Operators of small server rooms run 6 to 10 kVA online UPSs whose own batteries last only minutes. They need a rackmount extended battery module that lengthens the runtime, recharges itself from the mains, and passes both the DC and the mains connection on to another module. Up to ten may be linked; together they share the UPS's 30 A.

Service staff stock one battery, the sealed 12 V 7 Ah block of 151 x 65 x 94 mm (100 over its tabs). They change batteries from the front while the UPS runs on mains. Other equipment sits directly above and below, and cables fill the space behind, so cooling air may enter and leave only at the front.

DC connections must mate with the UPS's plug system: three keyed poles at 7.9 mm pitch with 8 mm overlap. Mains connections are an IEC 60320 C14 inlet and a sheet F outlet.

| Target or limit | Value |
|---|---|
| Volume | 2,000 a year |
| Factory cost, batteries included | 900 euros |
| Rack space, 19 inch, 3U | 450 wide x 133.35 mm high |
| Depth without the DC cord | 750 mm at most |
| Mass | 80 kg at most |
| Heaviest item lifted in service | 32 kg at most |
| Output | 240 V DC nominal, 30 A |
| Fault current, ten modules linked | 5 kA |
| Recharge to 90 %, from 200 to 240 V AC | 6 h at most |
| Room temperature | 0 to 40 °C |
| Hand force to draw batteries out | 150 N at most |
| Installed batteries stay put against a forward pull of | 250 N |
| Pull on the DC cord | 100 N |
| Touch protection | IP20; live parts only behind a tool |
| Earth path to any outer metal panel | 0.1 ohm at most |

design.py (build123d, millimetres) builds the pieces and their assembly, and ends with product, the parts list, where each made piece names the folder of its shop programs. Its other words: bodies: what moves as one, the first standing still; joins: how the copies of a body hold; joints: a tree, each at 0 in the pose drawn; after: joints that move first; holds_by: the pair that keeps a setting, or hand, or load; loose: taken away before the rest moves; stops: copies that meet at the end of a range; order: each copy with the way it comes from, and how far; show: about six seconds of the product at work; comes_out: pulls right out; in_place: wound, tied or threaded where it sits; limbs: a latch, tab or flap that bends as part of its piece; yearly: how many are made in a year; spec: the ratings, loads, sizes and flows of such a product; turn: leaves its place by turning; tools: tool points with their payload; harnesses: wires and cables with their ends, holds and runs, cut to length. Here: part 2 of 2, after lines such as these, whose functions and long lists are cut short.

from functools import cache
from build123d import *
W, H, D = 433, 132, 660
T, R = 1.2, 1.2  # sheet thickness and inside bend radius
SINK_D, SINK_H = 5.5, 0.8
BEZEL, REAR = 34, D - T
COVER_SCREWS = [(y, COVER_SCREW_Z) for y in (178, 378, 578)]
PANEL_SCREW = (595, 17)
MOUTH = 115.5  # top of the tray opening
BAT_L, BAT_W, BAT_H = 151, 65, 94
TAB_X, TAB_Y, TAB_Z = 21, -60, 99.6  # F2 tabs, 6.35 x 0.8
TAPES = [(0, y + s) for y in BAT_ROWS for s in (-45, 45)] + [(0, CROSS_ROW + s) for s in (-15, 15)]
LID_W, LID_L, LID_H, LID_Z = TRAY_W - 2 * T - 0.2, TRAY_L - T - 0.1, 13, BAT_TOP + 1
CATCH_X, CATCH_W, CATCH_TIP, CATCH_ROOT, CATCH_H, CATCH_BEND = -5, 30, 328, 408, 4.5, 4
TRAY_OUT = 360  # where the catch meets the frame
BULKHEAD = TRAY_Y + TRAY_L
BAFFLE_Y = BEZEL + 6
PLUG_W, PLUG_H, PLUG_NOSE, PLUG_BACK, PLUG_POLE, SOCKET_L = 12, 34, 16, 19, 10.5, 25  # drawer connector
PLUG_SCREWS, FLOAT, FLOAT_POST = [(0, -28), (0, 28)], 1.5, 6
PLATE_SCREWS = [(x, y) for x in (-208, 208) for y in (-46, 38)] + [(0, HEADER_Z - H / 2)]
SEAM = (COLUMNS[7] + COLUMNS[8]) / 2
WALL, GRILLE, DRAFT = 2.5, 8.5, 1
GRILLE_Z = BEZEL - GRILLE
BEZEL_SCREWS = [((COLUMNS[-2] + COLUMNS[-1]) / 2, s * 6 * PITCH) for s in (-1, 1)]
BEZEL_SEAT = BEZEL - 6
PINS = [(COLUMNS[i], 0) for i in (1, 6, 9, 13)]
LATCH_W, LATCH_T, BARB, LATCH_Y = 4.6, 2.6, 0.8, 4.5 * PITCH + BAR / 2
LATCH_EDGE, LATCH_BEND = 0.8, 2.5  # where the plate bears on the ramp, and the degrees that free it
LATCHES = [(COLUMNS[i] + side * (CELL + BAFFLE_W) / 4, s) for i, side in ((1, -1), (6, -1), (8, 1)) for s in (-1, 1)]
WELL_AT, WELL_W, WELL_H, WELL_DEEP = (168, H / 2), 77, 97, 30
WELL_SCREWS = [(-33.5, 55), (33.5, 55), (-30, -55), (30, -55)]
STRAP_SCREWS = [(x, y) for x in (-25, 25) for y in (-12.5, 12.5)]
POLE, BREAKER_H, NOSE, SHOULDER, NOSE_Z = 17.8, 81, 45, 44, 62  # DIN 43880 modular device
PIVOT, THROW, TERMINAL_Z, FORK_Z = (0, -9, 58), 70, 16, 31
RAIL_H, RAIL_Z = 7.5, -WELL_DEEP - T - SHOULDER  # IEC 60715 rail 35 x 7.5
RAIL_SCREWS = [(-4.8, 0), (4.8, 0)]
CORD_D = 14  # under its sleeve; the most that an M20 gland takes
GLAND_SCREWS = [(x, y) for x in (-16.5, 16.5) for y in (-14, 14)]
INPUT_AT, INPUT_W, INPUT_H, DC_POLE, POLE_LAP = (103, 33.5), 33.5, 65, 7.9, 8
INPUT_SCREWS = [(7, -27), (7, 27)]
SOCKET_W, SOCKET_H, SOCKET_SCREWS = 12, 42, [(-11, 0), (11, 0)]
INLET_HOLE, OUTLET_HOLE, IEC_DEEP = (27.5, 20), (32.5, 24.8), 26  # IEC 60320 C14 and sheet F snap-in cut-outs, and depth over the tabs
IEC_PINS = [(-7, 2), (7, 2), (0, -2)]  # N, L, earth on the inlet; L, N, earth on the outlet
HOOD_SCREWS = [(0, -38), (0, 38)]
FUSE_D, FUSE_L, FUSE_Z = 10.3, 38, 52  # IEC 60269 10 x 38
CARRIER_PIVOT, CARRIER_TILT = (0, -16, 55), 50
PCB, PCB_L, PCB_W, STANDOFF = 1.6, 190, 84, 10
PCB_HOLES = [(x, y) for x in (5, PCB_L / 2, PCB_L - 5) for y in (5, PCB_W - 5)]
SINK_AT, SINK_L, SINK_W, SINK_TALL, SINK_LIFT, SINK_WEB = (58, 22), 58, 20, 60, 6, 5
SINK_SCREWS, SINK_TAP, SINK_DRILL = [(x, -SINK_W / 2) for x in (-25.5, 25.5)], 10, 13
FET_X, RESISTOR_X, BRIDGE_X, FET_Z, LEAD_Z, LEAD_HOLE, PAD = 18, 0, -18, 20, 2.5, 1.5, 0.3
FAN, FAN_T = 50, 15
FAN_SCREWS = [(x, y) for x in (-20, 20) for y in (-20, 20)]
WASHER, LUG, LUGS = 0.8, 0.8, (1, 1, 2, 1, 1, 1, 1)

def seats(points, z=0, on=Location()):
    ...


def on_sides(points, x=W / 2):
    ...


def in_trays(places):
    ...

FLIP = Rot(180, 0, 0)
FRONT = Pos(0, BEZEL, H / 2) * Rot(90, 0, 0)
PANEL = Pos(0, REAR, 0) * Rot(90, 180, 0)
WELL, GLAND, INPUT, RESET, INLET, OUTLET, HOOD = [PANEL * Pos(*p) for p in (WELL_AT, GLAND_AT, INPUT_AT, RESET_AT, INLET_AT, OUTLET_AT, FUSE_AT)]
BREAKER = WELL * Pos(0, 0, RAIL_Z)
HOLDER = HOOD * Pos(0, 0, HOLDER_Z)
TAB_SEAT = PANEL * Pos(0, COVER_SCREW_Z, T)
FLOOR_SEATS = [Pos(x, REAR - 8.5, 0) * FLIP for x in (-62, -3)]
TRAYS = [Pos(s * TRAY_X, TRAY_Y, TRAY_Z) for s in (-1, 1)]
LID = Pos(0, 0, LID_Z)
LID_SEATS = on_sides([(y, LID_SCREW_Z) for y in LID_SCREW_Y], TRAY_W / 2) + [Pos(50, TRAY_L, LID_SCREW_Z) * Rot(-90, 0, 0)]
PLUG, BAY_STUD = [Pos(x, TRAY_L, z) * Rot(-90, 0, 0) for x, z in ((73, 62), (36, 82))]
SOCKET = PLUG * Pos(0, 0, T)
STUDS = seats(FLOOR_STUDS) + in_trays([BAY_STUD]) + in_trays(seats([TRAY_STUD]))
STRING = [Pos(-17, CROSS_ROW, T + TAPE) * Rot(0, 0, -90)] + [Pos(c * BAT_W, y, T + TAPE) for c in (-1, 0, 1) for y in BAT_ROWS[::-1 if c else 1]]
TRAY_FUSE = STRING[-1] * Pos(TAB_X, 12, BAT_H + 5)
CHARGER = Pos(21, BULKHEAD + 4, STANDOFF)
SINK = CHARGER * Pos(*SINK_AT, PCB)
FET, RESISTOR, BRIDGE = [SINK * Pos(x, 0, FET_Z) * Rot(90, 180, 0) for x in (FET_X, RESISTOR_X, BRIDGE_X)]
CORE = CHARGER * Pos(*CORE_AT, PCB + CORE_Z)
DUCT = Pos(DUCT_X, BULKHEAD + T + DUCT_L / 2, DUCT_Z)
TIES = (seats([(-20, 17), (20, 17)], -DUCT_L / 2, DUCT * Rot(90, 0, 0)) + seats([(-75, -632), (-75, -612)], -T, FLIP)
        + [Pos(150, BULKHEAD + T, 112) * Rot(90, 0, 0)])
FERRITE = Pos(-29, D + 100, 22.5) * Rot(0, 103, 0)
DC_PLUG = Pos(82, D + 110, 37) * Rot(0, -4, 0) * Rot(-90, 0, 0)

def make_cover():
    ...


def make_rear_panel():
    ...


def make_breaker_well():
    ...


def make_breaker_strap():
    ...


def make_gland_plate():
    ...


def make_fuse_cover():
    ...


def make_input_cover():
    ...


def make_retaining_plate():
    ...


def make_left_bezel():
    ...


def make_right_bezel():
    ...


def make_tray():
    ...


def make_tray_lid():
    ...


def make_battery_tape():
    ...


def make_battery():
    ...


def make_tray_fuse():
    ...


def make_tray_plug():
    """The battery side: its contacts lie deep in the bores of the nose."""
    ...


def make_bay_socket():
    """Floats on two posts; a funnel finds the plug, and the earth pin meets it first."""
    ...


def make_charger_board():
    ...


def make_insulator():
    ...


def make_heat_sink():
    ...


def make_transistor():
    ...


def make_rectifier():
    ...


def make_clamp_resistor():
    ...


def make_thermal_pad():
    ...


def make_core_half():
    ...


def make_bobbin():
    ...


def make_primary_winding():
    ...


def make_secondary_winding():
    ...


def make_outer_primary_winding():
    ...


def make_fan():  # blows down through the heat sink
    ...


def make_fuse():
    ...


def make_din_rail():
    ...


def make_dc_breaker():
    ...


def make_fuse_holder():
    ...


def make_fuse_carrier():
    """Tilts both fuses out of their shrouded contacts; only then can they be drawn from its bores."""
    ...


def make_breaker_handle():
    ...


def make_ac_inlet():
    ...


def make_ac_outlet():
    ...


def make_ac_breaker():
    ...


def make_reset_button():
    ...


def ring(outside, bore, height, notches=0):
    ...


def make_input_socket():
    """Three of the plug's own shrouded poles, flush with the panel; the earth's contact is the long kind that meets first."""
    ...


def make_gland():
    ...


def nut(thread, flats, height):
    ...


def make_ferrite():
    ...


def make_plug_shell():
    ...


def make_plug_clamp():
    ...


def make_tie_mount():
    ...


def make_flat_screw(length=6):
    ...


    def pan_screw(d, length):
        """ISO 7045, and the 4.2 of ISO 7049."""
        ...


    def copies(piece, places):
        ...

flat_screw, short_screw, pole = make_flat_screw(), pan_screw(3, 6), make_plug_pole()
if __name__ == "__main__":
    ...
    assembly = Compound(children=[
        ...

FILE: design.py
        *copies(ring(8, 4.3, WASHER, 10), [p * Pos(0, 0, T) for p in STUDS]),  # Toothed washer
        *copies(nut(4, 7, 3.2) + ring(6.6, 4, 5), [p * Pos(0, 0, T + WASHER + n * LUG) for p, n in zip(STUDS, LUGS)]),  # Earth nut
        Pos(0, 0, H) * make_cover(),  # Cover-1
        *copies(flat_screw, on_sides(COVER_SCREWS) + [TAB_SEAT]),  # Cover screw
        FRONT * make_retaining_plate(),  # Retaining plate-1
        *copies(pan_screw(4, 6), seats(PLATE_SCREWS, T, FRONT)),  # Plate screw
        FRONT * make_left_bezel(),  # Left bezel-1
        FRONT * make_right_bezel(),  # Right bezel-1
        *copies(pan_screw(3, 30), seats(BEZEL_SCREWS, BEZEL_SEAT, FRONT)),  # Bezel screw
        *copies(make_tray(), TRAYS),  # Tray
        *copies(make_battery_tape(), in_trays(seats(TAPES, T))),  # Battery tape
        *copies(make_battery(), in_trays(STRING)),  # Battery
        *copies(make_tray_fuse(), in_trays([TRAY_FUSE])),  # Tray fuse
        *copies(make_tray_lid(), in_trays([LID])),  # Tray lid
        *copies(make_flat_screw(8), in_trays([LID * seat for seat in LID_SEATS])),  # Lid screw
        *copies(make_tray_plug(), in_trays([PLUG])),  # Tray plug
        *copies(flat_screw, in_trays(seats(PLUG_SCREWS, 0, PLUG))),  # Plug screw
        *copies(ring(4.2, 3, FLOAT_POST), in_trays(seats(PLUG_SCREWS, 0, PLUG))),  # Socket post
        *copies(make_bay_socket(), in_trays([SOCKET])),  # Bay socket
        *copies(ring(9, 3.2, WASHER), in_trays(seats(PLUG_SCREWS, FLOAT_POST, PLUG))),  # Socket washer
        *copies(short_screw, in_trays(seats(PLUG_SCREWS, FLOAT_POST + WASHER, PLUG))),  # Socket screw
        CHARGER * Pos(0, 0, T - STANDOFF) * make_insulator(),  # Insulator-1
        CHARGER * make_charger_board(),  # Charger board-1
        *copies(short_screw, seats(PCB_HOLES, PCB, CHARGER)),  # Charger screw
        SINK * make_heat_sink(),  # Heat sink-1
        *copies(ring(6, 3.2, SINK_LIFT), seats(SINK_SCREWS, 0, SINK)),  # Sink spacer
        *copies(pan_screw(3, 16), [p * FLIP for p in seats(SINK_SCREWS, -PCB, SINK)]),  # Sink screw
        FET * make_thermal_pad(),  # Thermal pad-1
        FET * Pos(0, 0, PAD) * make_transistor(),  # Transistor-1
        FET * Pos(0, 0, PAD + 5) * pan_screw(3, 10),  # Transistor screw-1
        BRIDGE * make_rectifier(),  # Rectifier-1
        RESISTOR * make_clamp_resistor(),  # Clamp resistor-1
        *copies(pan_screw(3, 8), [p * Pos(0, 0, 3.5) for p in (BRIDGE, RESISTOR)]),  # Package screw
        CORE * make_bobbin(),  # Bobbin-1
        CORE * make_primary_winding(),  # Primary winding-1
        CORE * make_secondary_winding(),  # Secondary winding-1
        CORE * make_outer_primary_winding(),  # Outer primary winding-1
        *copies(make_core_half(), [CORE, CORE * Rot(0, 0, 180)]),  # Core half
        DUCT * FLIP * make_fan(),  # Fan-1
        *copies(pan_screw(4.2, 9.5), seats(FAN_SCREWS, T, DUCT)),  # Fan screw
        PANEL * make_rear_panel(),  # Rear panel-1
        *copies(flat_screw, on_sides([PANEL_SCREW]) + FLOOR_SEATS),  # Panel screw
        WELL * make_breaker_well(),  # Breaker well-1
        *copies(flat_screw, seats(WELL_SCREWS, 0, WELL) + seats(GLAND_SCREWS, 0, GLAND) + seats(SOCKET_SCREWS, 0, INPUT)),  # Rear screw
        BREAKER * make_breaker_strap(),  # Breaker strap-1
        *copies(short_screw, seats(STRAP_SCREWS, -WELL_DEEP, WELL)),  # Strap screw
        *copies(make_din_rail(), [BREAKER, HOLDER]),  # DIN rail
        *copies(pan_screw(4, 6), seats(RAIL_SCREWS, 1 - RAIL_H, BREAKER) + seats(RAIL_SCREWS, 1 - RAIL_H, HOLDER)),  # Rail screw
        BREAKER * make_dc_breaker(),  # DC breaker-1
        BREAKER * Pos(*PIVOT) * Rot(THROW / 2, 0, 0) * make_breaker_handle(),  # Breaker handle-1
        GLAND * Pos(0, 0, -T) * make_gland_plate(),  # Gland plate-1
        GLAND * Pos(0, 0, -T) * make_gland(),  # Gland-1
        GLAND * Pos(0, 0, -2 * T) * FLIP * nut(20, 24, 5),  # Gland nut-1
        INPUT * make_input_socket(),  # Input socket-1
        INPUT * make_input_cover(),  # Input cover-1
        *copies(short_screw, seats(INPUT_SCREWS, T, INPUT)),  # Input cover screw
        INLET * make_ac_inlet(),  # AC inlet-1
        OUTLET * make_ac_outlet(),  # AC outlet-1
        RESET * Pos(0, 0, -T) * make_ac_breaker(),  # AC breaker-1
        RESET * Pos(0, 0, -T) * make_reset_button(),  # Reset button-1
        RESET * ring(16, 11, 3, 24),  # Breaker nut-1
        HOLDER * make_fuse_holder(),  # Fuse holder-1
        HOLDER * make_fuse_carrier(),  # Fuse carrier-1
        *copies(make_fuse(), [HOLDER * Pos(s * POLE / 2, 0, FUSE_Z) * Rot(90, 0, 0) for s in (-1, 1)]),  # Fuse
        HOOD * make_fuse_cover(),  # Fuse cover-1
        *copies(flat_screw, seats(HOOD_SCREWS, T, HOOD)),  # Fuse cover screw
        *copies(make_tie_mount(), TIES),  # Tie mount
        FERRITE * make_ferrite(),  # Ferrite-1
        DC_PLUG * make_plug_shell(),  # Output plug-1
        DC_PLUG * Pos(50 + POLE_LAP, -DC_POLE) * pole,  # Minus pole-1
        DC_PLUG * Pos(50 + POLE_LAP, 0) * pole,  # Plus pole-1
        DC_PLUG * Pos(50 + POLE_LAP, DC_POLE) * pole,  # Earth pole-1
        DC_PLUG * Pos(5, 0) * make_plug_clamp(),  # Plug clamp-1
        *copies(pan_screw(3, 8), seats([(5, -12.5), (5, 12.5)], 7.5, DC_PLUG)),  # Clamp screw
    ])


def named(piece, last, first=1):
    return [f"{piece}-{n}" for n in range(first, last + 1)]


def made(material, finish, *names):
    return {name: {"folder": name.lower().replace(" ", "_"), "material": material, "finish": finish} for name in names}


def bought(what, finish, *names, **more):
    return {name: {"bought": what, "finish": finish, **more} for name in names}


def thread(male, d, pitch, z0, z1, x=0, y=0):
    return {"male": male, "d": d, "pitch": pitch, "from": [x, y, z0], "to": [x, y, z1]}


def put(way, travel, *names):
    return {"put": list(names), "from": way, "travel": travel}


def at(place, *point):
    return list((place * Pos(*point)).position)


LEFT, RIGHT, FORE, AFT, BELOW, ABOVE = [-1, 0, 0], [1, 0, 0], [0, -1, 0], [0, 1, 0], [0, 0, -1], [0, 0, 1]
OFF_CLEATS = list(Vector(0, -1, 1).normalized())
PAINT, BLACK, ZINC, DARK = "#26272b paint", "black plastic", "zinc steel", "blackened steel"
MCB, RESETTABLE = "DC miniature circuit breaker, 2 poles, 32 A 500 V 10 kA, for DIN rail", "push-to-reset thermal circuit breaker 250 V 10 A"
FUSE_HOLDER = "touch-safe fuse disconnector for 10x38, 2 poles, 32 A 600 V DC, for DIN rail"
WALLS = named("Left bay wall", 2) + named("Right bay wall", 2)
OUTPUT_PLUG = "latching three-pole DC plug 600 V 50 A with cable clamp"


def tray_steps(n):
    def own(piece, count):
        return named(piece, n * count, (n - 1) * count + 1)

    screws = own("Lid screw", 7)
    return [{"put": [f"Tray-{n}"]}, put(BELOW, 20, f"Earth stud-{5 + n}"), put(ABOVE, 20, f"Toothed washer-{5 + n}"),
            put(FORE, 30, f"Tray plug-{n}"), put(AFT, 30, *own("Plug screw", 2)), put(ABOVE, 20, f"Earth nut-{5 + n}"),
            put(ABOVE, 20, *own("Battery tape", 8)), *[put(ABOVE, 120, c) for c in own("Battery", 10)], put(ABOVE, 30, f"Tray fuse-{n}"),
            put(ABOVE, 30, f"Tray lid-{n}"), put(LEFT, 20, *screws[:3]), put(RIGHT, 20, *screws[3:6]), put(AFT, 20, screws[6])]


# Wiring
HEAVY, MAINS, TAP = ("AWG10 silicone 600 V", 30), ("AWG16 600 V", 10), ("AWG12 silicone 600 V", 1.5)  # the tap bears what the 32 A fuses let through
EARTH, WIRED = "green-yellow", "Toothed washer-3"


def way(place, *direction):
    return list(Vector(at(place, *direction)) - place.position)


def end(copy, by, place, point, out, **more):
    return {"on": copy, "by": by, "at": at(place, *point), "out": way(place, *out), **more}


def lead(name, after, start, finish, colour, *run, wire=HEAVY):
    """A single wire with a terminal at each end; a number in the run is a free length, a dict a hold."""
    holds = {f"hold {i}": stop for i, stop in enumerate(run) if isinstance(stop, dict)}
    return {"name": name, "after": after, "ends": {"a": start, "b": finish}, "holds": holds,
            "runs": [["a", *[f"hold {i}" if isinstance(stop, dict) else stop for i, stop in enumerate(run)], "b"]],
            "wires": [["PE" if colour == EARTH else name, "a.1", "b.1", f"{wire[0]} {colour}", wire[1]]]}


def pole_end(piece, n, pole):  # a crimped contact that clicks into the housing
    place, z, out = {"Tray plug": (PLUG, -PLUG_BACK, BELOW), "Bay socket": (SOCKET, SOCKET_L, ABOVE)}[piece]
    return end(f"{piece}-{n}", "lead", TRAYS[n - 1] * place, (0, {"+": -PLUG_POLE, "-": 0, "PE": PLUG_POLE}[pole], z), out)


def tray_wiring(n):
    tray, after = TRAYS[n - 1], f"Tray fuse-{n}"

    def tab(i, sign, out=AFT):
        """A high-current push-on: straight, or a flag if the wire leaves sideways."""
        return end(f"Battery-{10 * n - 9 + i}", "spade 6.3" if out == AFT else "flag 6.3", tray * STRING[i],
                   (sign * TAB_X + 2 * out[0], TAB_Y - 3, TAB_Z), out)

    def tape(i, x=28.2, y=TAB_Y + 8):
        return {"by": "tape", "on": f"Battery-{10 * n - 9 + i}", "at": at(tray * STRING[i], x, y, BAT_H + 2.8), "along": way(STRING[i], *AFT)}

    def fuse_tab(sign):
        return end(f"Tray fuse-{n}", "spade 6.3", tray * TRAY_FUSE, (0, sign * (FUSE_L / 2 + 5), 0), (0, sign, 0))

    yield lead(f"Jumper {n}-1", after, tab(0, 1, RIGHT), tab(1, -1), "black", 134)
    for i in (1, 2, 4, 5, 7, 8):
        yield lead(f"Jumper {n}-{i + 1}", after, tab(i, 1, LEFT), tab(i + 1, -1, RIGHT), "black", 175)
    for i in (3, 6):
        loop = [at(tray * STRING[i], BAT_W / 2 + x, y, TAB_Z + 1) for x, y in ((-18, -10), (0, 8), (18, -10))]
        yield lead(f"Jumper {n}-{i + 1}", after, tab(i, 1), tab(i + 1, -1), "black", 135, *loop)
    yield lead(f"Tray {n} minus", after, tab(0, -1), pole_end("Tray plug", n, "-"), "black",
               104, at(tray, -30, 505, 101), tape(0, 4, 48), 88, at(tray, 68, 484, 92), at(tray, 72, 488, 70))
    yield lead(f"Jumper {n}-10", after, tab(9, 1), fuse_tab(-1), "red", 27)
    yield lead(f"Tray {n} plus", after, fuse_tab(1), pole_end("Tray plug", n, "+"), "red",
               54, tape(8), 155, at(tray * STRING[8], 18, 28, TAB_Z), tape(7), 103, tape(7, TAB_X, 50), 95, at(tray, 85, 468, 96), at(tray, 82, 486, 76))
    yield lead(f"Tray {n} earth", f"Plug screw-{2 * n}", pole_end("Tray plug", n, "PE"), earth(5 + n, FORE), EARTH, 81, at(tray, 82, 474, 28))


def header(ref, **more):
    return {"board": "Charger board-1", "ref": ref, **more}


def terminal(copy, place, sign, top, by):
    """Tightened before the well or the panel hides the terminal screws."""
    inset, z = {"ferrule": (3, TERMINAL_Z), "fork M5": (8.5, FORK_Z)}[by]
    return end(copy, by, place, (-sign * POLE / 2, top * (BREAKER_H / 2 - inset), z), (0, top, 0), row=AFT, after=copy)


def breaker_end(sign, top, by="ferrule"):
    return terminal("DC breaker-1", BREAKER, sign, top, by)


def holder_end(sign, top, by="ferrule"):
    return terminal("Fuse holder-1", HOLDER, sign, top, by)


def iec_tab(copy, place, pin):
    return end(copy, "spade 6.3", place, (*IEC_PINS[pin], 3 - IEC_DEEP), BELOW)


def reset_tab(x):
    return end("AC breaker-1", "spade 6.3", RESET, (x, 0, -34), BELOW)


def earth(n, out, over=0):
    return end(f"Earth stud-{n}", "ring M4", STUDS[n - 1], (0, 0, T + WASHER + over * LUG), out, row=way(STUDS[n - 1], *ABOVE))


def socket_end(n):  # a crimped contact that clicks into the housing
    return end("Input socket-1", "lead", INPUT, (0, n * DC_POLE, -T - 26), BELOW)


def tie(n, d=5.6):
    return {"tie": f"Tie mount-{n}", "at": at(TIES[n - 1], 0, 0, -4.5 - d / 2), "along": RIGHT}


def wires(size, *links):
    return [[net, start, finish, f"{size[0]} {colour}", size[1]] for net, start, finish, colour in links]


HARNESSES = [
    *tray_wiring(1), *tray_wiring(2),
    *[lead(f"Bay {n} earth", "Toothed washer-5", pole_end("Bay socket", n, "PE"), earth(3 + n, AFT), EARTH,
           100, at(tray * SOCKET, -17, 22, 42), at(tray * SOCKET, -36, 18, 18)) for n, tray in enumerate(TRAYS, 1)],
    lead("BAT-", "Fuse holder-1", pole_end("Bay socket", 1, "-"), holder_end(-1, 1), "black", 115, [-33, 615, 75], [-40, 618, 105], [-28, 620, 122]),
    {"name": "Battery bus", "after": "Fuse holder-1",
     "ends": {"plus 1": pole_end("Bay socket", 1, "+"), "minus 2": pole_end("Bay socket", 2, "-"), "plus 2": pole_end("Bay socket", 2, "+"),
              "fuse": holder_end(1, 1), "tap plus": holder_end(1, -1, "fork M5"), "tap minus": holder_end(-1, -1, "fork M5"), "charger": header("J2", mm2=4)},
     "holds": {"left": tie(1, 12), "right": tie(2, 12), "taps": {"at": [19, 648, 60], "along": ABOVE},
               "side": {"by": "tape", "on": "Fuse holder-1", "at": at(HOLDER, -POLE - 2.5, -35, 7), "along": ABOVE}},  # keeps the tap off the edges of board and panel
     "runs": [["plus 1", 130, [-29, 604, 95], [-5, 606, 114], "left"], ["fuse", 69, [16, 625, 121], "left"], ["left", 40, "right"],
              ["tap plus", 53, [11, 626, 10], "side", 55, "taps"], ["tap minus", 86, [-2, 644, 12], [14, 651, 24], "taps"], ["taps", 85, [24, 642, 102], "left"],
              ["right", 125, [165, 622, 100], "plus 2"], ["right", 130, [160, 628, 90], "minus 2"], ["right", 150, [175, 638, 100], "charger"]],
     "wires": wires(HEAVY, ("LINK", "plus 1.1", "minus 2.1", "blue"), ("BAT+", "plus 2.1", "fuse.1", "red"))
     + wires(TAP, ("FUSED+", "tap plus.1", "charger.1", "red"), ("FUSED-", "tap minus.1", "charger.2", "black"))},
    # Both run along the rear panel, so that it can be drawn back once their ties are cut
    lead("FUSED-", WIRED, holder_end(-1, -1), breaker_end(-1, -1), "black", 85, tie(3), 145, [-125, 645, 7], [-165, 628, 6]),
    lead("FUSED+", WIRED, holder_end(1, -1), breaker_end(1, -1), "red", 105, [-12, 608, 7], tie(4), 115, [-135, 620, 6]),
    lead("OUT-", WIRED, breaker_end(-1, 1), socket_end(1), "black", 175, [-160, 589, 125], [-115, 588, 100], [-103, 605, 50]),
    lead("OUT+", WIRED, breaker_end(1, 1), socket_end(0), "red", 155, [-143, 599, 124], [-125, 598, 90], [-112, 603, 42]),
    lead("Socket earth", WIRED, socket_end(-1), earth(3, LEFT), EARTH, 90, [-118, 607, 22], [-140, 590, 14]),
    {"name": "Output cable", "after": "Clamp screw-2",
     "ends": {"plus": breaker_end(1, 1, "fork M5"), "minus": breaker_end(-1, 1, "fork M5"), "stud": earth(3, RIGHT, 1),
              "jacket": {"by": "strip", "at": at(GLAND, 0, 0, -14), "along": FORE},
              "plug": end("Output plug-1", "lead", DC_PLUG, (11, 0, 0), LEFT)},  # crimped contacts inside the shell
     "holds": {"gland": {"by": "Gland-1", "at": at(GLAND), "along": AFT}, "ferrite": {"by": "Ferrite-1", "at": at(FERRITE), "along": way(FERRITE, *ABOVE)}},
     "runs": [{"via": ["plug", 127, "ferrite", 180, [-85, D + 85, 45], [-98, D + 45, 88], "gland"], "cover": "sleeve"}, ["gland", 14, "jacket"],
              ["jacket", 92, [-140, 615, 123], "plus"], ["jacket", 117, [-122, 622, 112], [-160, 622, 125], "minus"],
              ["jacket", 142, [-92, 612, 85], [-84, 584, 22], "stud"]],
     "cables": [{"kind": "3x6 flexible cord 600 V", "d": CORD_D, "from": "jacket", "to": "plug",
                 "cores": [["OUT-", "1", "1", "black", 30], ["OUT+", "2", "2", "red", 30], ["PE", "3", "3", EARTH, 0]]}],
     "wires": wires(("6 mm2 600 V", 30), ("OUT-", "minus.1", "jacket.1", "black"), ("OUT+", "plus.1", "jacket.2", "red"), ("PE", "stud.1", "jacket.3", EARTH))},
    lead("Inlet earth", WIRED, iec_tab("AC inlet-1", INLET, 2), earth(2, AFT), EARTH, 115, [-70, 604, 74], [-78, 604, 20], wire=MAINS),
    lead("Outlet earth", WIRED, iec_tab("AC outlet-1", OUTLET, 2), earth(1, LEFT), EARTH, 80, [-60, 595, 32], [-70, 582, 10], wire=MAINS),
    lead("Inlet live", WIRED, iec_tab("AC inlet-1", INLET, 1), reset_tab(7), "brown", 60, [-61, 595, 95], wire=MAINS),
    {"name": "Mains", "after": WIRED,
     "ends": {"breaker": reset_tab(-7), "inlet": iec_tab("AC inlet-1", INLET, 0), "charger": header("J1"),
              "live": iec_tab("AC outlet-1", OUTLET, 0), "neutral": iec_tab("AC outlet-1", OUTLET, 1)},
     "holds": {"fork": {"at": [-15, 590, 20], "along": RIGHT}},
     "runs": [["breaker", 92, [-46, 600, 75], "live"], ["neutral", 72, [-52, 603, 28], "fork"], ["inlet", 70, [-56, 605, 66], "neutral"],
              ["live", 62, [-42, 602, 32], "fork"], ["fork", 125, [14, 594, 30], [22, 610, 55], "charger"]],
     "wires": wires(MAINS, ("L", "breaker.1", "live.1", "brown"), ("L", "live.1", "charger.1", "brown"),
                    ("N", "inlet.1", "neutral.1", "blue"), ("N", "neutral.1", "charger.2", "blue"))},
    {"name": "Fan lead", "after": "Fan screw-4", "holds": {"tie": tie(5, 4)}, "runs": [["fan", 60, "tie", 130, [192, 580, 95], "charger"]],
     "ends": {"fan": end("Fan-1", "lead", DUCT, (FAN / 2, -14, -FAN_T / 2), RIGHT), "charger": header("J3")},
     "wires": wires(("AWG24 600 V", 0.2), ("FAN", "fan.1", "charger.1", "red"), ("RETURN", "fan.2", "charger.2", "black"))},
]

# Changing the trays and the fuses, move by move
UNDONE, BEZEL_OFF, PLATE_OFF, HOOD_OFF = 3600, 80, 200, 60
BEZELS_FREE = dict.fromkeys(named("undo Bezel screw", 2), UNDONE) | dict.fromkeys(named("latch", 6), LATCH_BEND)
BEZELS_OFF = {"left bezel": BEZEL_OFF, "right bezel": BEZEL_OFF}
PLATE_FREE, HOOD_FREE = dict.fromkeys(named("undo Plate screw", 5), UNDONE), dict.fromkeys(named("undo Fuse cover screw", 2), UNDONE)
SERVICE = [(BEZELS_FREE, 0.3), (BEZELS_OFF, 0.6), (PLATE_FREE | HOOD_FREE, 0.3), ({"plate": PLATE_OFF, "fuse cover": HOOD_OFF}, 0.6),
           ({"tray 1": 140, "tray 2": TRAY_OUT, "fuse carrier": CARRIER_TILT}, 1.1)]

product = {
    "name": "Rackmount extended battery module, 240 V DC, 3U",
    "yearly": 2000,
    "pieces": {
        **made("steel DC01", PAINT, "Chassis", "Cover", "Front frame", "Header strip", "Left bay wall", "Right bay wall", "Bulkhead", "Fuse bracket", "Fan bracket",
               "Rear panel", "Breaker well", "Fuse cover", "Input cover", "Retaining plate"),
        **made("galvanised steel DX51D", ZINC, "Tray", "Breaker strap", "Gland plate"),
        **made("ABS V0", "#23262d plastic", "Left bezel", "Right bezel"),
        **made("PC-ABS V0", BLACK, "Tray lid"),
        **made("PC V0", "clear", "Insulator"),
        **made("foam", "black foam", "Battery tape", "Air baffle"),
        **made("FR4", "green plastic", "Charger board"),
        **made("aluminium 6063-T6", "aluminium", "Heat sink"),
        **made("copper winding", "copper", "Primary winding", "Secondary winding", "Outer primary winding"),
        **bought("sealed lead-acid battery 12 V 7 Ah, F2 tabs", "dark grey plastic", "Battery", material="ABS", grams=2500),
        **bought("touch-safe drawer connector, 2 poles and earth, 600 V 50 A, plug with M3 brass inserts", "grey plastic", "Tray plug", material="PBT-GF30 V0", grams=35,
                 threads=[thread(False, 3, 0.5, -T, -T - 5, *p) for p in PLUG_SCREWS]),
        **bought("touch-safe drawer connector, 2 poles and earth, 600 V 50 A, floating socket with capped pins", "grey plastic", "Bay socket", material="PBT-GF30 V0", grams=40),
        **bought("square-body fuse 50 A 500 V DC with 6.3 tabs", "white ceramic", "Tray fuse", material="ceramic steatite", grams=10),
        **bought("self-adhesive polyethylene slide tape 12 x 0.5, cut to length", "white plastic", "Glide tape", material="PE-UHMW", grams=3),
        **bought(FUSE_HOLDER, "white plastic", "Fuse holder", material="PA6 V0", grams=100),
        **bought(FUSE_HOLDER, "grey plastic", "Fuse carrier", material="PA6 V0", grams=12),
        **bought(MCB, "white plastic", "DC breaker", material="PA6", grams=230),
        **bought(MCB, "#4f9be0 plastic", "Breaker handle", material="PA6", grams=5),
        **bought(RESETTABLE, BLACK, "AC breaker", material="PA6", grams=18, threads=[thread(True, 11, 1, 0, 7)]),
        **bought(RESETTABLE, "#e0343a plastic", "Reset button", material="PA6", grams=1),
        **bought("knurled panel nut M11 x 1", "nickel", "Breaker nut", material="brass C360", threads=[thread(False, 11, 1, 0, 3)]),
        **bought("IEC 60320 C14 snap-in inlet 250 V 10 A", BLACK, "AC inlet", material="PA6", grams=10),
        **bought("IEC 60320 sheet F snap-in outlet 250 V 10 A", BLACK, "AC outlet", material="PA6", grams=12),
        **bought("shrouded three-pole DC panel socket 600 V 50 A, with M3 brass inserts", BLACK, "Input socket", material="PC", grams=25,
                 threads=[thread(False, 3, 0.5, -T, -T - 5, *p) for p in SOCKET_SCREWS]),
        **bought(OUTPUT_PLUG, BLACK, "Output plug", material="PC", grams=25, threads=[thread(False, 3, 0.5, 6, -1, 5, y) for y in (-12.5, 12.5)]),
        **bought(OUTPUT_PLUG, BLACK, "Minus pole", material="PC", grams=4),
        **bought(OUTPUT_PLUG, "#e01838 plastic", "Plus pole", material="PC", grams=4),
        **bought(OUTPUT_PLUG, "#12813a plastic", "Earth pole", material="PC", grams=4),
        **bought(OUTPUT_PLUG, ZINC, "Plug clamp", material="steel DC01"),
        **bought("cable gland M20 x 1.5 for cords of 10 to 14", BLACK, "Gland", material="PA6", threads=[thread(True, 20, 1.5, 0, -8)]),
        **bought("gland lock nut M20 x 1.5", BLACK, "Gland nut", material="PA6", threads=[thread(False, 20, 1.5, 0, 5)]),
        **bought("ferrite cable sleeve 35 x 50 in shrink tube", "#38383c plastic", "Ferrite", material="ceramic ferrite NiZn", grams=170),
        **bought("self-adhesive cable tie mount 19 x 19", "white plastic", "Tie mount", material="PA6"),
        **bought("DIN rail 35 x 7.5, slotted, cut to length", ZINC, "DIN rail", material="steel DC01"),
        **bought("fuse 10x38, 32 A 600 V DC", "white ceramic", "Fuse", material="ceramic steatite", grams=8),
        **bought("axial fan 50 x 50 x 15, 12 V 2.3 W", BLACK, "Fan", material="PBT-GF30", grams=25),
        **bought("silicon MOSFET IPW90R340C3, 900 V 15 A, TO-247, 8 W", BLACK, "Transistor", material="epoxy moulding compound", grams=6),
        **bought("insulated thick-film resistor 16k, TO-220, 11 W", BLACK, "Clamp resistor", material="epoxy moulding compound", grams=2),
        **bought("bridge rectifier GBU 800 V 8 A, 4 W", BLACK, "Rectifier", material="epoxy moulding compound", grams=4),
        **bought("insulating thermal pad TO-247", "grey rubber", "Thermal pad", material="silicone"),
        **bought("ETD 44 bobbin with pins", BLACK, "Bobbin", material="PBT-GF30 V0"),
        **bought("ETD 44 ferrite core half, gapped", "dark grey ceramic", "Core half", material="ceramic ferrite MnZn", grams=47),
        **bought("undercut countersunk screw M3x6, cross recess", DARK, "Cover screw", "Panel screw", "Rear screw", "Fuse cover screw", "Plug screw",
                 material="cold-heading steel C10C", threads=[thread(True, 3, 0.5, -SINK_H, -6)]),
        **bought("undercut countersunk thread-forming screw 3 x 8 for plastics", ZINC, "Lid screw", material="cold-heading steel C10C", threads=[thread(True, 3, -1.1, -SINK_H, -8)]),
        **bought("ISO7045 M3x6", DARK, "Strap screw", "Input cover screw"),
        **bought("ISO7045 M3x6", ZINC, "Charger screw", "Socket screw"),
        **bought("ISO7045 M3x8", ZINC, "Package screw", "Clamp screw"),
        **bought("ISO7045 M3x10", ZINC, "Transistor screw"),
        **bought("ISO7045 M3x16", ZINC, "Sink screw"),
        **bought("ISO7045 M3x30", DARK, "Bezel screw"),
        **bought("ISO7045 M4x6", ZINC, "Rail screw", "Plate screw"),
        **bought("TAPPING 4.2x9.5", ZINC, "Fan screw"),
        **bought("CLINCH M4", ZINC, "Ear nut", "Rail nut"),
        **bought("STANDOFF M3x10", ZINC, "Standoff"),
        **bought("STANDOFF M3x6", ZINC, "Socket post"),
        **bought("STUD M4x12", ZINC, "Earth stud"),
        **bought("ISO10511 M4", ZINC, "Earth nut"),
        **bought("toothed washer DIN 6798 A 4.3", ZINC, "Toothed washer", material="spring steel"),
        **bought("large washer 3.2 x 9 x 0.8", ZINC, "Socket washer", material="steel DC01"),
        **bought("round spacer 6 x 3.2 x 6", "nickel", "Sink spacer", material="brass C360"),
    },
    "bodies": {"case": [], "handle": ["Breaker handle-1"], "button": ["Reset button-1"], "hood": ["Fuse cover-1"], "carrier": ["Fuse carrier-1", *named("Fuse", 2)],
               **{f"tray {n}": [c for step in tray_steps(n) for c in step["put"]] for n in (1, 2)},
               "plate": ["Retaining plate-1"], "left bezel": ["Left bezel-1"], "right bezel": ["Right bezel-1"],
               **{screw: [screw] for screw in named("Bezel screw", 2) + named("Plate screw", 5) + named("Fuse cover screw", 2)}},
    "joins": [
        # spot welds, made before the powder coat
        *[[c, "Chassis-1", "weld"] for c in WALLS + ["Front frame-1", "Bulkhead-1"]], ["Right bay wall-1", "Left bay wall-2", "weld"],
        ["Header strip-1", "Front frame-1", "weld"],
        *[[c, rail, "weld"] for c in WALLS for rail in ("Front frame-1", "Bulkhead-1")],
        *[[c, "Bulkhead-1", "weld"] for c in ("Fuse bracket-1", "Fan bracket-1")],
        # self-clinching: the sheet flows into a knurled undercut, so they hold without interference
        *[[c, "Chassis-1", "press"] for c in named("Ear nut", 18) + named("Standoff", 6) + named("Earth stud", 3)],
        *[[c, "Bulkhead-1", "press"] for c in named("Socket post", 4) + named("Earth stud", 5, 4)],
        *[[f"Earth stud-{5 + n}", f"Tray-{n}", "press"] for n in (1, 2)], *[[c, "Breaker strap-1", "press"] for c in named("Rail nut", 2)],
        # double-sided and self-adhesive tape: two narrow strips under each battery, which let go when it is tilted
        *[[f"Battery tape-{8 * n + k + 1}", c, "glue"] for n in (0, 1) for k, (_, y) in enumerate(TAPES)
          for c in [f"Tray-{n + 1}"] + [f"Battery-{10 * n + i}" for i, place in enumerate(STRING, 1) if abs(place.position.Y - y) < 50]],
        *[[f"Tray fuse-{n}", f"Battery-{10 * n}", "glue"] for n in (1, 2)], *[[c, wall, "glue"] for c, wall in zip(named("Glide tape", 8), 2 * WALLS)],
        ["Air baffle-1", "Right bay wall-1", "glue"], ["Air baffle-1", "Left bay wall-2", "glue"], ["Insulator-1", "Chassis-1", "glue"],
        *[[c, base, "glue"] for c, base in zip(named("Tie mount", 5), 2 * ["Fan bracket-1"] + 2 * ["Chassis-1"] + ["Bulkhead-1"])],
        # transformer varnish and core adhesive; the windings' ends are soldered to the bobbin's pins
        ["Primary winding-1", "Bobbin-1", "glue"], ["Secondary winding-1", "Primary winding-1", "glue"], ["Core half-1", "Core half-2", "glue"],
        ["Outer primary winding-1", "Secondary winding-1", "glue"], ["Core half-1", "Bobbin-1", "glue"],
        *[[c, "Charger board-1", "solder"] for c in ("Bobbin-1", "Transistor-1", "Rectifier-1", "Clamp resistor-1")],
        *[[c, "Fuse carrier-1", "rests"] for c in named("Fuse", 2)], ["Fuse holder-1", "DIN rail-2", "snap"],
        ["DC breaker-1", "DIN rail-1", "snap"], ["AC inlet-1", "Rear panel-1", "snap"], ["AC outlet-1", "Rear panel-1", "snap"],
    ],
    "joints": [
        {"name": "breaker", "type": "hinge", "on": "case", "moves": "handle", "at": at(BREAKER, *PIVOT), "axis": RIGHT, "range": [0, THROW],
         "holds_by": ["Breaker handle-1", "DC breaker-1"]},
        {"name": "reset", "type": "slide", "on": "case", "moves": "button", "at": at(RESET), "axis": AFT, "range": [0, 3], "holds_by": ["Reset button-1", "AC breaker-1"]},
        # Bezels, plate and fuse cover are loose only once unlatched and unscrewed, and they and their screws are then laid aside
        *[{"name": f"undo {c}", "type": "screw", "on": "plate", "moves": c, "at": at(FRONT, *p), "axis": FORE, "pitch": 0.5, "range": [0, UNDONE], "comes_out": True}
          for c, p in zip(named("Bezel screw", 2), BEZEL_SCREWS)],
        {"name": "left bezel", "type": "slide", "on": "plate", "moves": "left bezel", "at": at(FRONT, *PINS[0]), "axis": FORE, "range": [0, BEZEL_OFF], "loose": True,
         "after": dict.fromkeys(named("latch", 4), LATCH_BEND)},
        {"name": "right bezel", "type": "slide", "on": "plate", "moves": "right bezel", "at": at(FRONT, *PINS[2]), "axis": FORE, "range": [0, BEZEL_OFF], "loose": True,
         "after": BEZELS_FREE},
        *[{"name": f"undo {c}", "type": "screw", "on": "case", "moves": c, "at": at(FRONT, *p), "axis": FORE, "pitch": 0.7, "range": [0, UNDONE], "comes_out": True,
           "after": BEZELS_OFF} for c, p in zip(named("Plate screw", 5), PLATE_SCREWS)],
        {"name": "plate", "type": "slide", "on": "case", "moves": "plate", "at": at(FRONT), "axis": OFF_CLEATS, "range": [0, PLATE_OFF], "loose": True,
         "after": PLATE_FREE},
        *[{"name": f"tray {n}", "type": "slide", "on": "case", "moves": f"tray {n}", "at": at(tray), "axis": FORE, "range": [0, BULKHEAD - BEZEL], "comes_out": True,
           "after": {"plate": PLATE_OFF, f"catch-{n}": CATCH_BEND}} for n, tray in enumerate(TRAYS, 1)],
        *[{"name": f"undo {c}", "type": "screw", "on": "case", "moves": c, "at": at(HOOD, *p), "axis": AFT, "pitch": 0.5, "range": [0, UNDONE], "comes_out": True}
          for c, p in zip(named("Fuse cover screw", 2), HOOD_SCREWS)],
        {"name": "fuse cover", "type": "slide", "on": "case", "moves": "hood", "at": at(HOOD), "axis": AFT, "range": [0, HOOD_OFF], "loose": True, "after": HOOD_FREE},
        {"name": "fuse carrier", "type": "hinge", "on": "case", "moves": "carrier", "at": at(HOLDER, *CARRIER_PIVOT), "axis": LEFT, "range": [0, CARRIER_TILT],
         "after": {"fuse cover": HOOD_OFF}, "holds_by": ["Fuse carrier-1", "Fuse holder-1"]},
    ],
    # No hand reaches the latches: a pull on the bezel cams them aside
    "limbs": [{"name": f"latch-{n}", "of": "Left bezel-1" if x < SEAM else "Right bezel-1", "at": at(FRONT, x, s * (LATCH_Y - LATCH_T / 2), GRILLE_Z),
               "box": [[x - 2.5, s * LATCH_Y - 4, -5], [x + 2.5, s * LATCH_Y + 4, GRILLE_Z - 0.5]], "axis": [-s, 0, 0], "range": [0, LATCH_BEND]}
              for n, (x, s) in enumerate(LATCHES, 1)]
    + [{"name": f"catch-{n}", "of": f"Tray lid-{n}", "at": at(tray * LID, CATCH_X, CATCH_ROOT, LID_H - WALL / 2), "axis": RIGHT, "range": [0, CATCH_BEND],
        "box": [[CATCH_X - CATCH_W / 2 - 1, CATCH_TIP - 1, LID_H - 3], [CATCH_X + CATCH_W / 2 + 1, CATCH_ROOT - 0.5, LID_H + 5]]} for n, tray in enumerate(TRAYS, 1)],
    "stops": [{"joint": f"tray {n}", "at": 0, "between": [f"Tray-{n}", "Bulkhead-1"]} for n in (1, 2)],
    "order": [
        {"put": ["Chassis-1"]}, put(RIGHT, 8, *named("Ear nut", 9)), put(LEFT, 8, *named("Ear nut", 18, 10)),
        {"group": "frame", "steps": [{"put": ["Front frame-1"]}, put(AFT, 40, "Header strip-1")]},
        put(FORE, 40, "@frame"), put(AFT, 640, *WALLS[:2]), put(AFT, 640, *WALLS[2:]),
        {"group": "bulkhead", "steps": [{"put": ["Bulkhead-1"]}, put(FORE, 40, *named("Socket post", 4), *named("Earth stud", 5, 4)), put(AFT, 30, "Fuse bracket-1", "Fan bracket-1")]},
        put(AFT, 140, "@bulkhead"), put(BELOW, 20, *named("Standoff", 6), *named("Earth stud", 3)), put(ABOVE, 20, "Insulator-1"),
        {"put": named("Glide tape", 4), "path": [[0, 0, 5], [0, -560, 0]]},
        {"put": named("Glide tape", 8, 5), "path": [[0, 0, -5], [0, -560, 0]]},
        {**put(ABOVE, 30, "Air baffle-1"), "turn": {"at": [0, (BAFFLE_Y + BULKHEAD) / 2, MOUTH], "axis": ABOVE, "angle": 32}},
        put(ABOVE, 30, *named("Tie mount", 4, 3)), put(AFT, 30, *named("Tie mount", 2), "Tie mount-5"),
        {"group": "transformer", "steps": [{"put": ["Bobbin-1"]}, *[{"put": [f"{coil} winding-1"], "in_place": "wound"} for coil in ("Primary", "Secondary", "Outer primary")],
                                           put(RIGHT, 30, "Core half-1"), put(LEFT, 30, "Core half-2")]},
        {"group": "sink", "steps": [{"put": ["Heat sink-1"]}, put(AFT, 20, "Thermal pad-1"), put(AFT, 20, "Transistor-1", "Clamp resistor-1", "Rectifier-1"),
                                    put(AFT, 20, "Transistor screw-1", *named("Package screw", 2))]},
        {"group": "charger", "steps": [{"put": ["Charger board-1"]}, put(ABOVE, 20, "@transformer"), put(ABOVE, 20, *named("Sink spacer", 2)),
                                       put(ABOVE, 20, "@sink"), put(BELOW, 20, *named("Sink screw", 2))]},
        {"put": ["@charger"], "path": [[0, 0, 6], [0, 110, 0]]}, put(ABOVE, 20, *named("Charger screw", 6)),
        put(AFT, 100, "Fan-1"), put(ABOVE, 45, *named("Fan screw", 4)), {"put": named("Bay socket", 2), "path": [[0, 12, 0], [0, 0, 110]]},
        put(AFT, 40, *named("Socket washer", 4), *named("Toothed washer", 5, 4)), put(AFT, 40, *named("Socket screw", 4), *named("Earth nut", 5, 4)),
        put(AFT, 70, "DIN rail-2"), put(AFT, 70, *named("Rail screw", 4, 3)),
        {"group": "carrier", "steps": [{"put": ["Fuse carrier-1"]}, put(ABOVE, 50, *named("Fuse", 2))]}, put(AFT, 70, "Fuse holder-1", "@carrier"),
        {"group": "breaker", "steps": [{"put": ["Breaker strap-1"]}, put(FORE, 10, *named("Rail nut", 2)), put(AFT, 60, "DIN rail-1"), put(AFT, 60, *named("Rail screw", 2)),
                                       put(AFT, 60, "DC breaker-1", "Breaker handle-1"), put(AFT, 50, "Breaker well-1"), put(AFT, 40, *named("Strap screw", 4))]},
        {"group": "rear", "steps": [{"put": ["Rear panel-1"]}, put(FORE, 80, "@breaker"), put(FORE, 30, "Gland plate-1", "Input socket-1"),
                                    put(AFT, 20, *named("Rear screw", 10)), put(AFT, 40, "Gland-1", "AC inlet-1", "AC outlet-1"), put(FORE, 20, "Gland nut-1"),
                                    put(FORE, 30, "AC breaker-1", "Reset button-1"), put(AFT, 20, "Breaker nut-1")]},
        put(AFT, 110, "@rear"), put(LEFT, 20, "Panel screw-1"), put(RIGHT, 20, "Panel screw-2"), put(BELOW, 20, *named("Panel screw", 4, 3)),
        put(ABOVE, 140, *named("Toothed washer", 3)),
        # The ferrite is threaded and shrunk on the cord, and the plug is built up round its end; the cord carries both
        put(AFT, 20, "Ferrite-1"), put(AFT, 20, "Output plug-1", "Minus pole-1", "Plus pole-1", "Earth pole-1", "Plug clamp-1"), put(way(DC_PLUG, *ABOVE), 20, *named("Clamp screw", 2)),
        put(ABOVE, 140, *named("Earth nut", 3)), put(AFT, 20, "Fuse cover-1", "Input cover-1"),
        put(AFT, 20, *named("Fuse cover screw", 2), *named("Input cover screw", 2)), put(ABOVE, 40, "Cover-1"),
        put(LEFT, 20, *named("Cover screw", 3)), put(RIGHT, 20, *named("Cover screw", 6, 4)), put(AFT, 20, "Cover screw-7"),
        *[step for n in (1, 2) for step in ({"group": f"tray {n}", "steps": tray_steps(n)}, put(FORE, 560, f"@tray {n}"))],
        put(OFF_CLEATS, 60, "Retaining plate-1"), put(FORE, 20, *named("Plate screw", 5)),
        put(FORE, 50, "Left bezel-1"), put(FORE, 50, "Right bezel-1"), put(FORE, 50, *named("Bezel screw", 2)),
    ],
    "harnesses": HARNESSES,
    "show": [*[{"move": move, "seconds": s} for move, s in SERVICE], *[{"move": dict.fromkeys(move, 0), "seconds": s} for move, s in SERVICE[::-1]],
             {"move": {"breaker": THROW}, "seconds": 0.6}],
    # The fan draws 2.5 litres a second in and out through the front grille, which keeps the rear bay 12 K over the room
    "spec": {"size": [W, None, H], "volts": 240, "amps": 30, "ka": 10, "hz": 50, "watts_lost": 45, "cooling": "AF", "ip": "IP20", "grams": 69000,
             "mates": [["DIN rail-1", "DIN rail"], ["DC breaker-1", "DIN foot"], ["Fuse-1", "fuse 10x38"], ["Fuse holder-1", "DIN foot"],
                       ["Gland-1", "gland M20"], ["Gland plate-1", "gland hole M20"], ["Core half-1", "ETD core 44"], ["Bobbin-1", "ETD bobbin 44"],
                       ["AC inlet-1", "IEC 60320 C14"], ["AC outlet-1", "IEC 60320 sheet F"]],
             "loads": [{"joint": "tray 1", "newtons": 250}, {"on": "Gland-1", "newtons": 100, "way": AFT, "at": at(GLAND)}],
             "swap": {"pull": FORE, "grip": "Tray lid-1", "release": "plate", "live": True, "tools": True}},  # the UPS runs on, with this breaker open
}
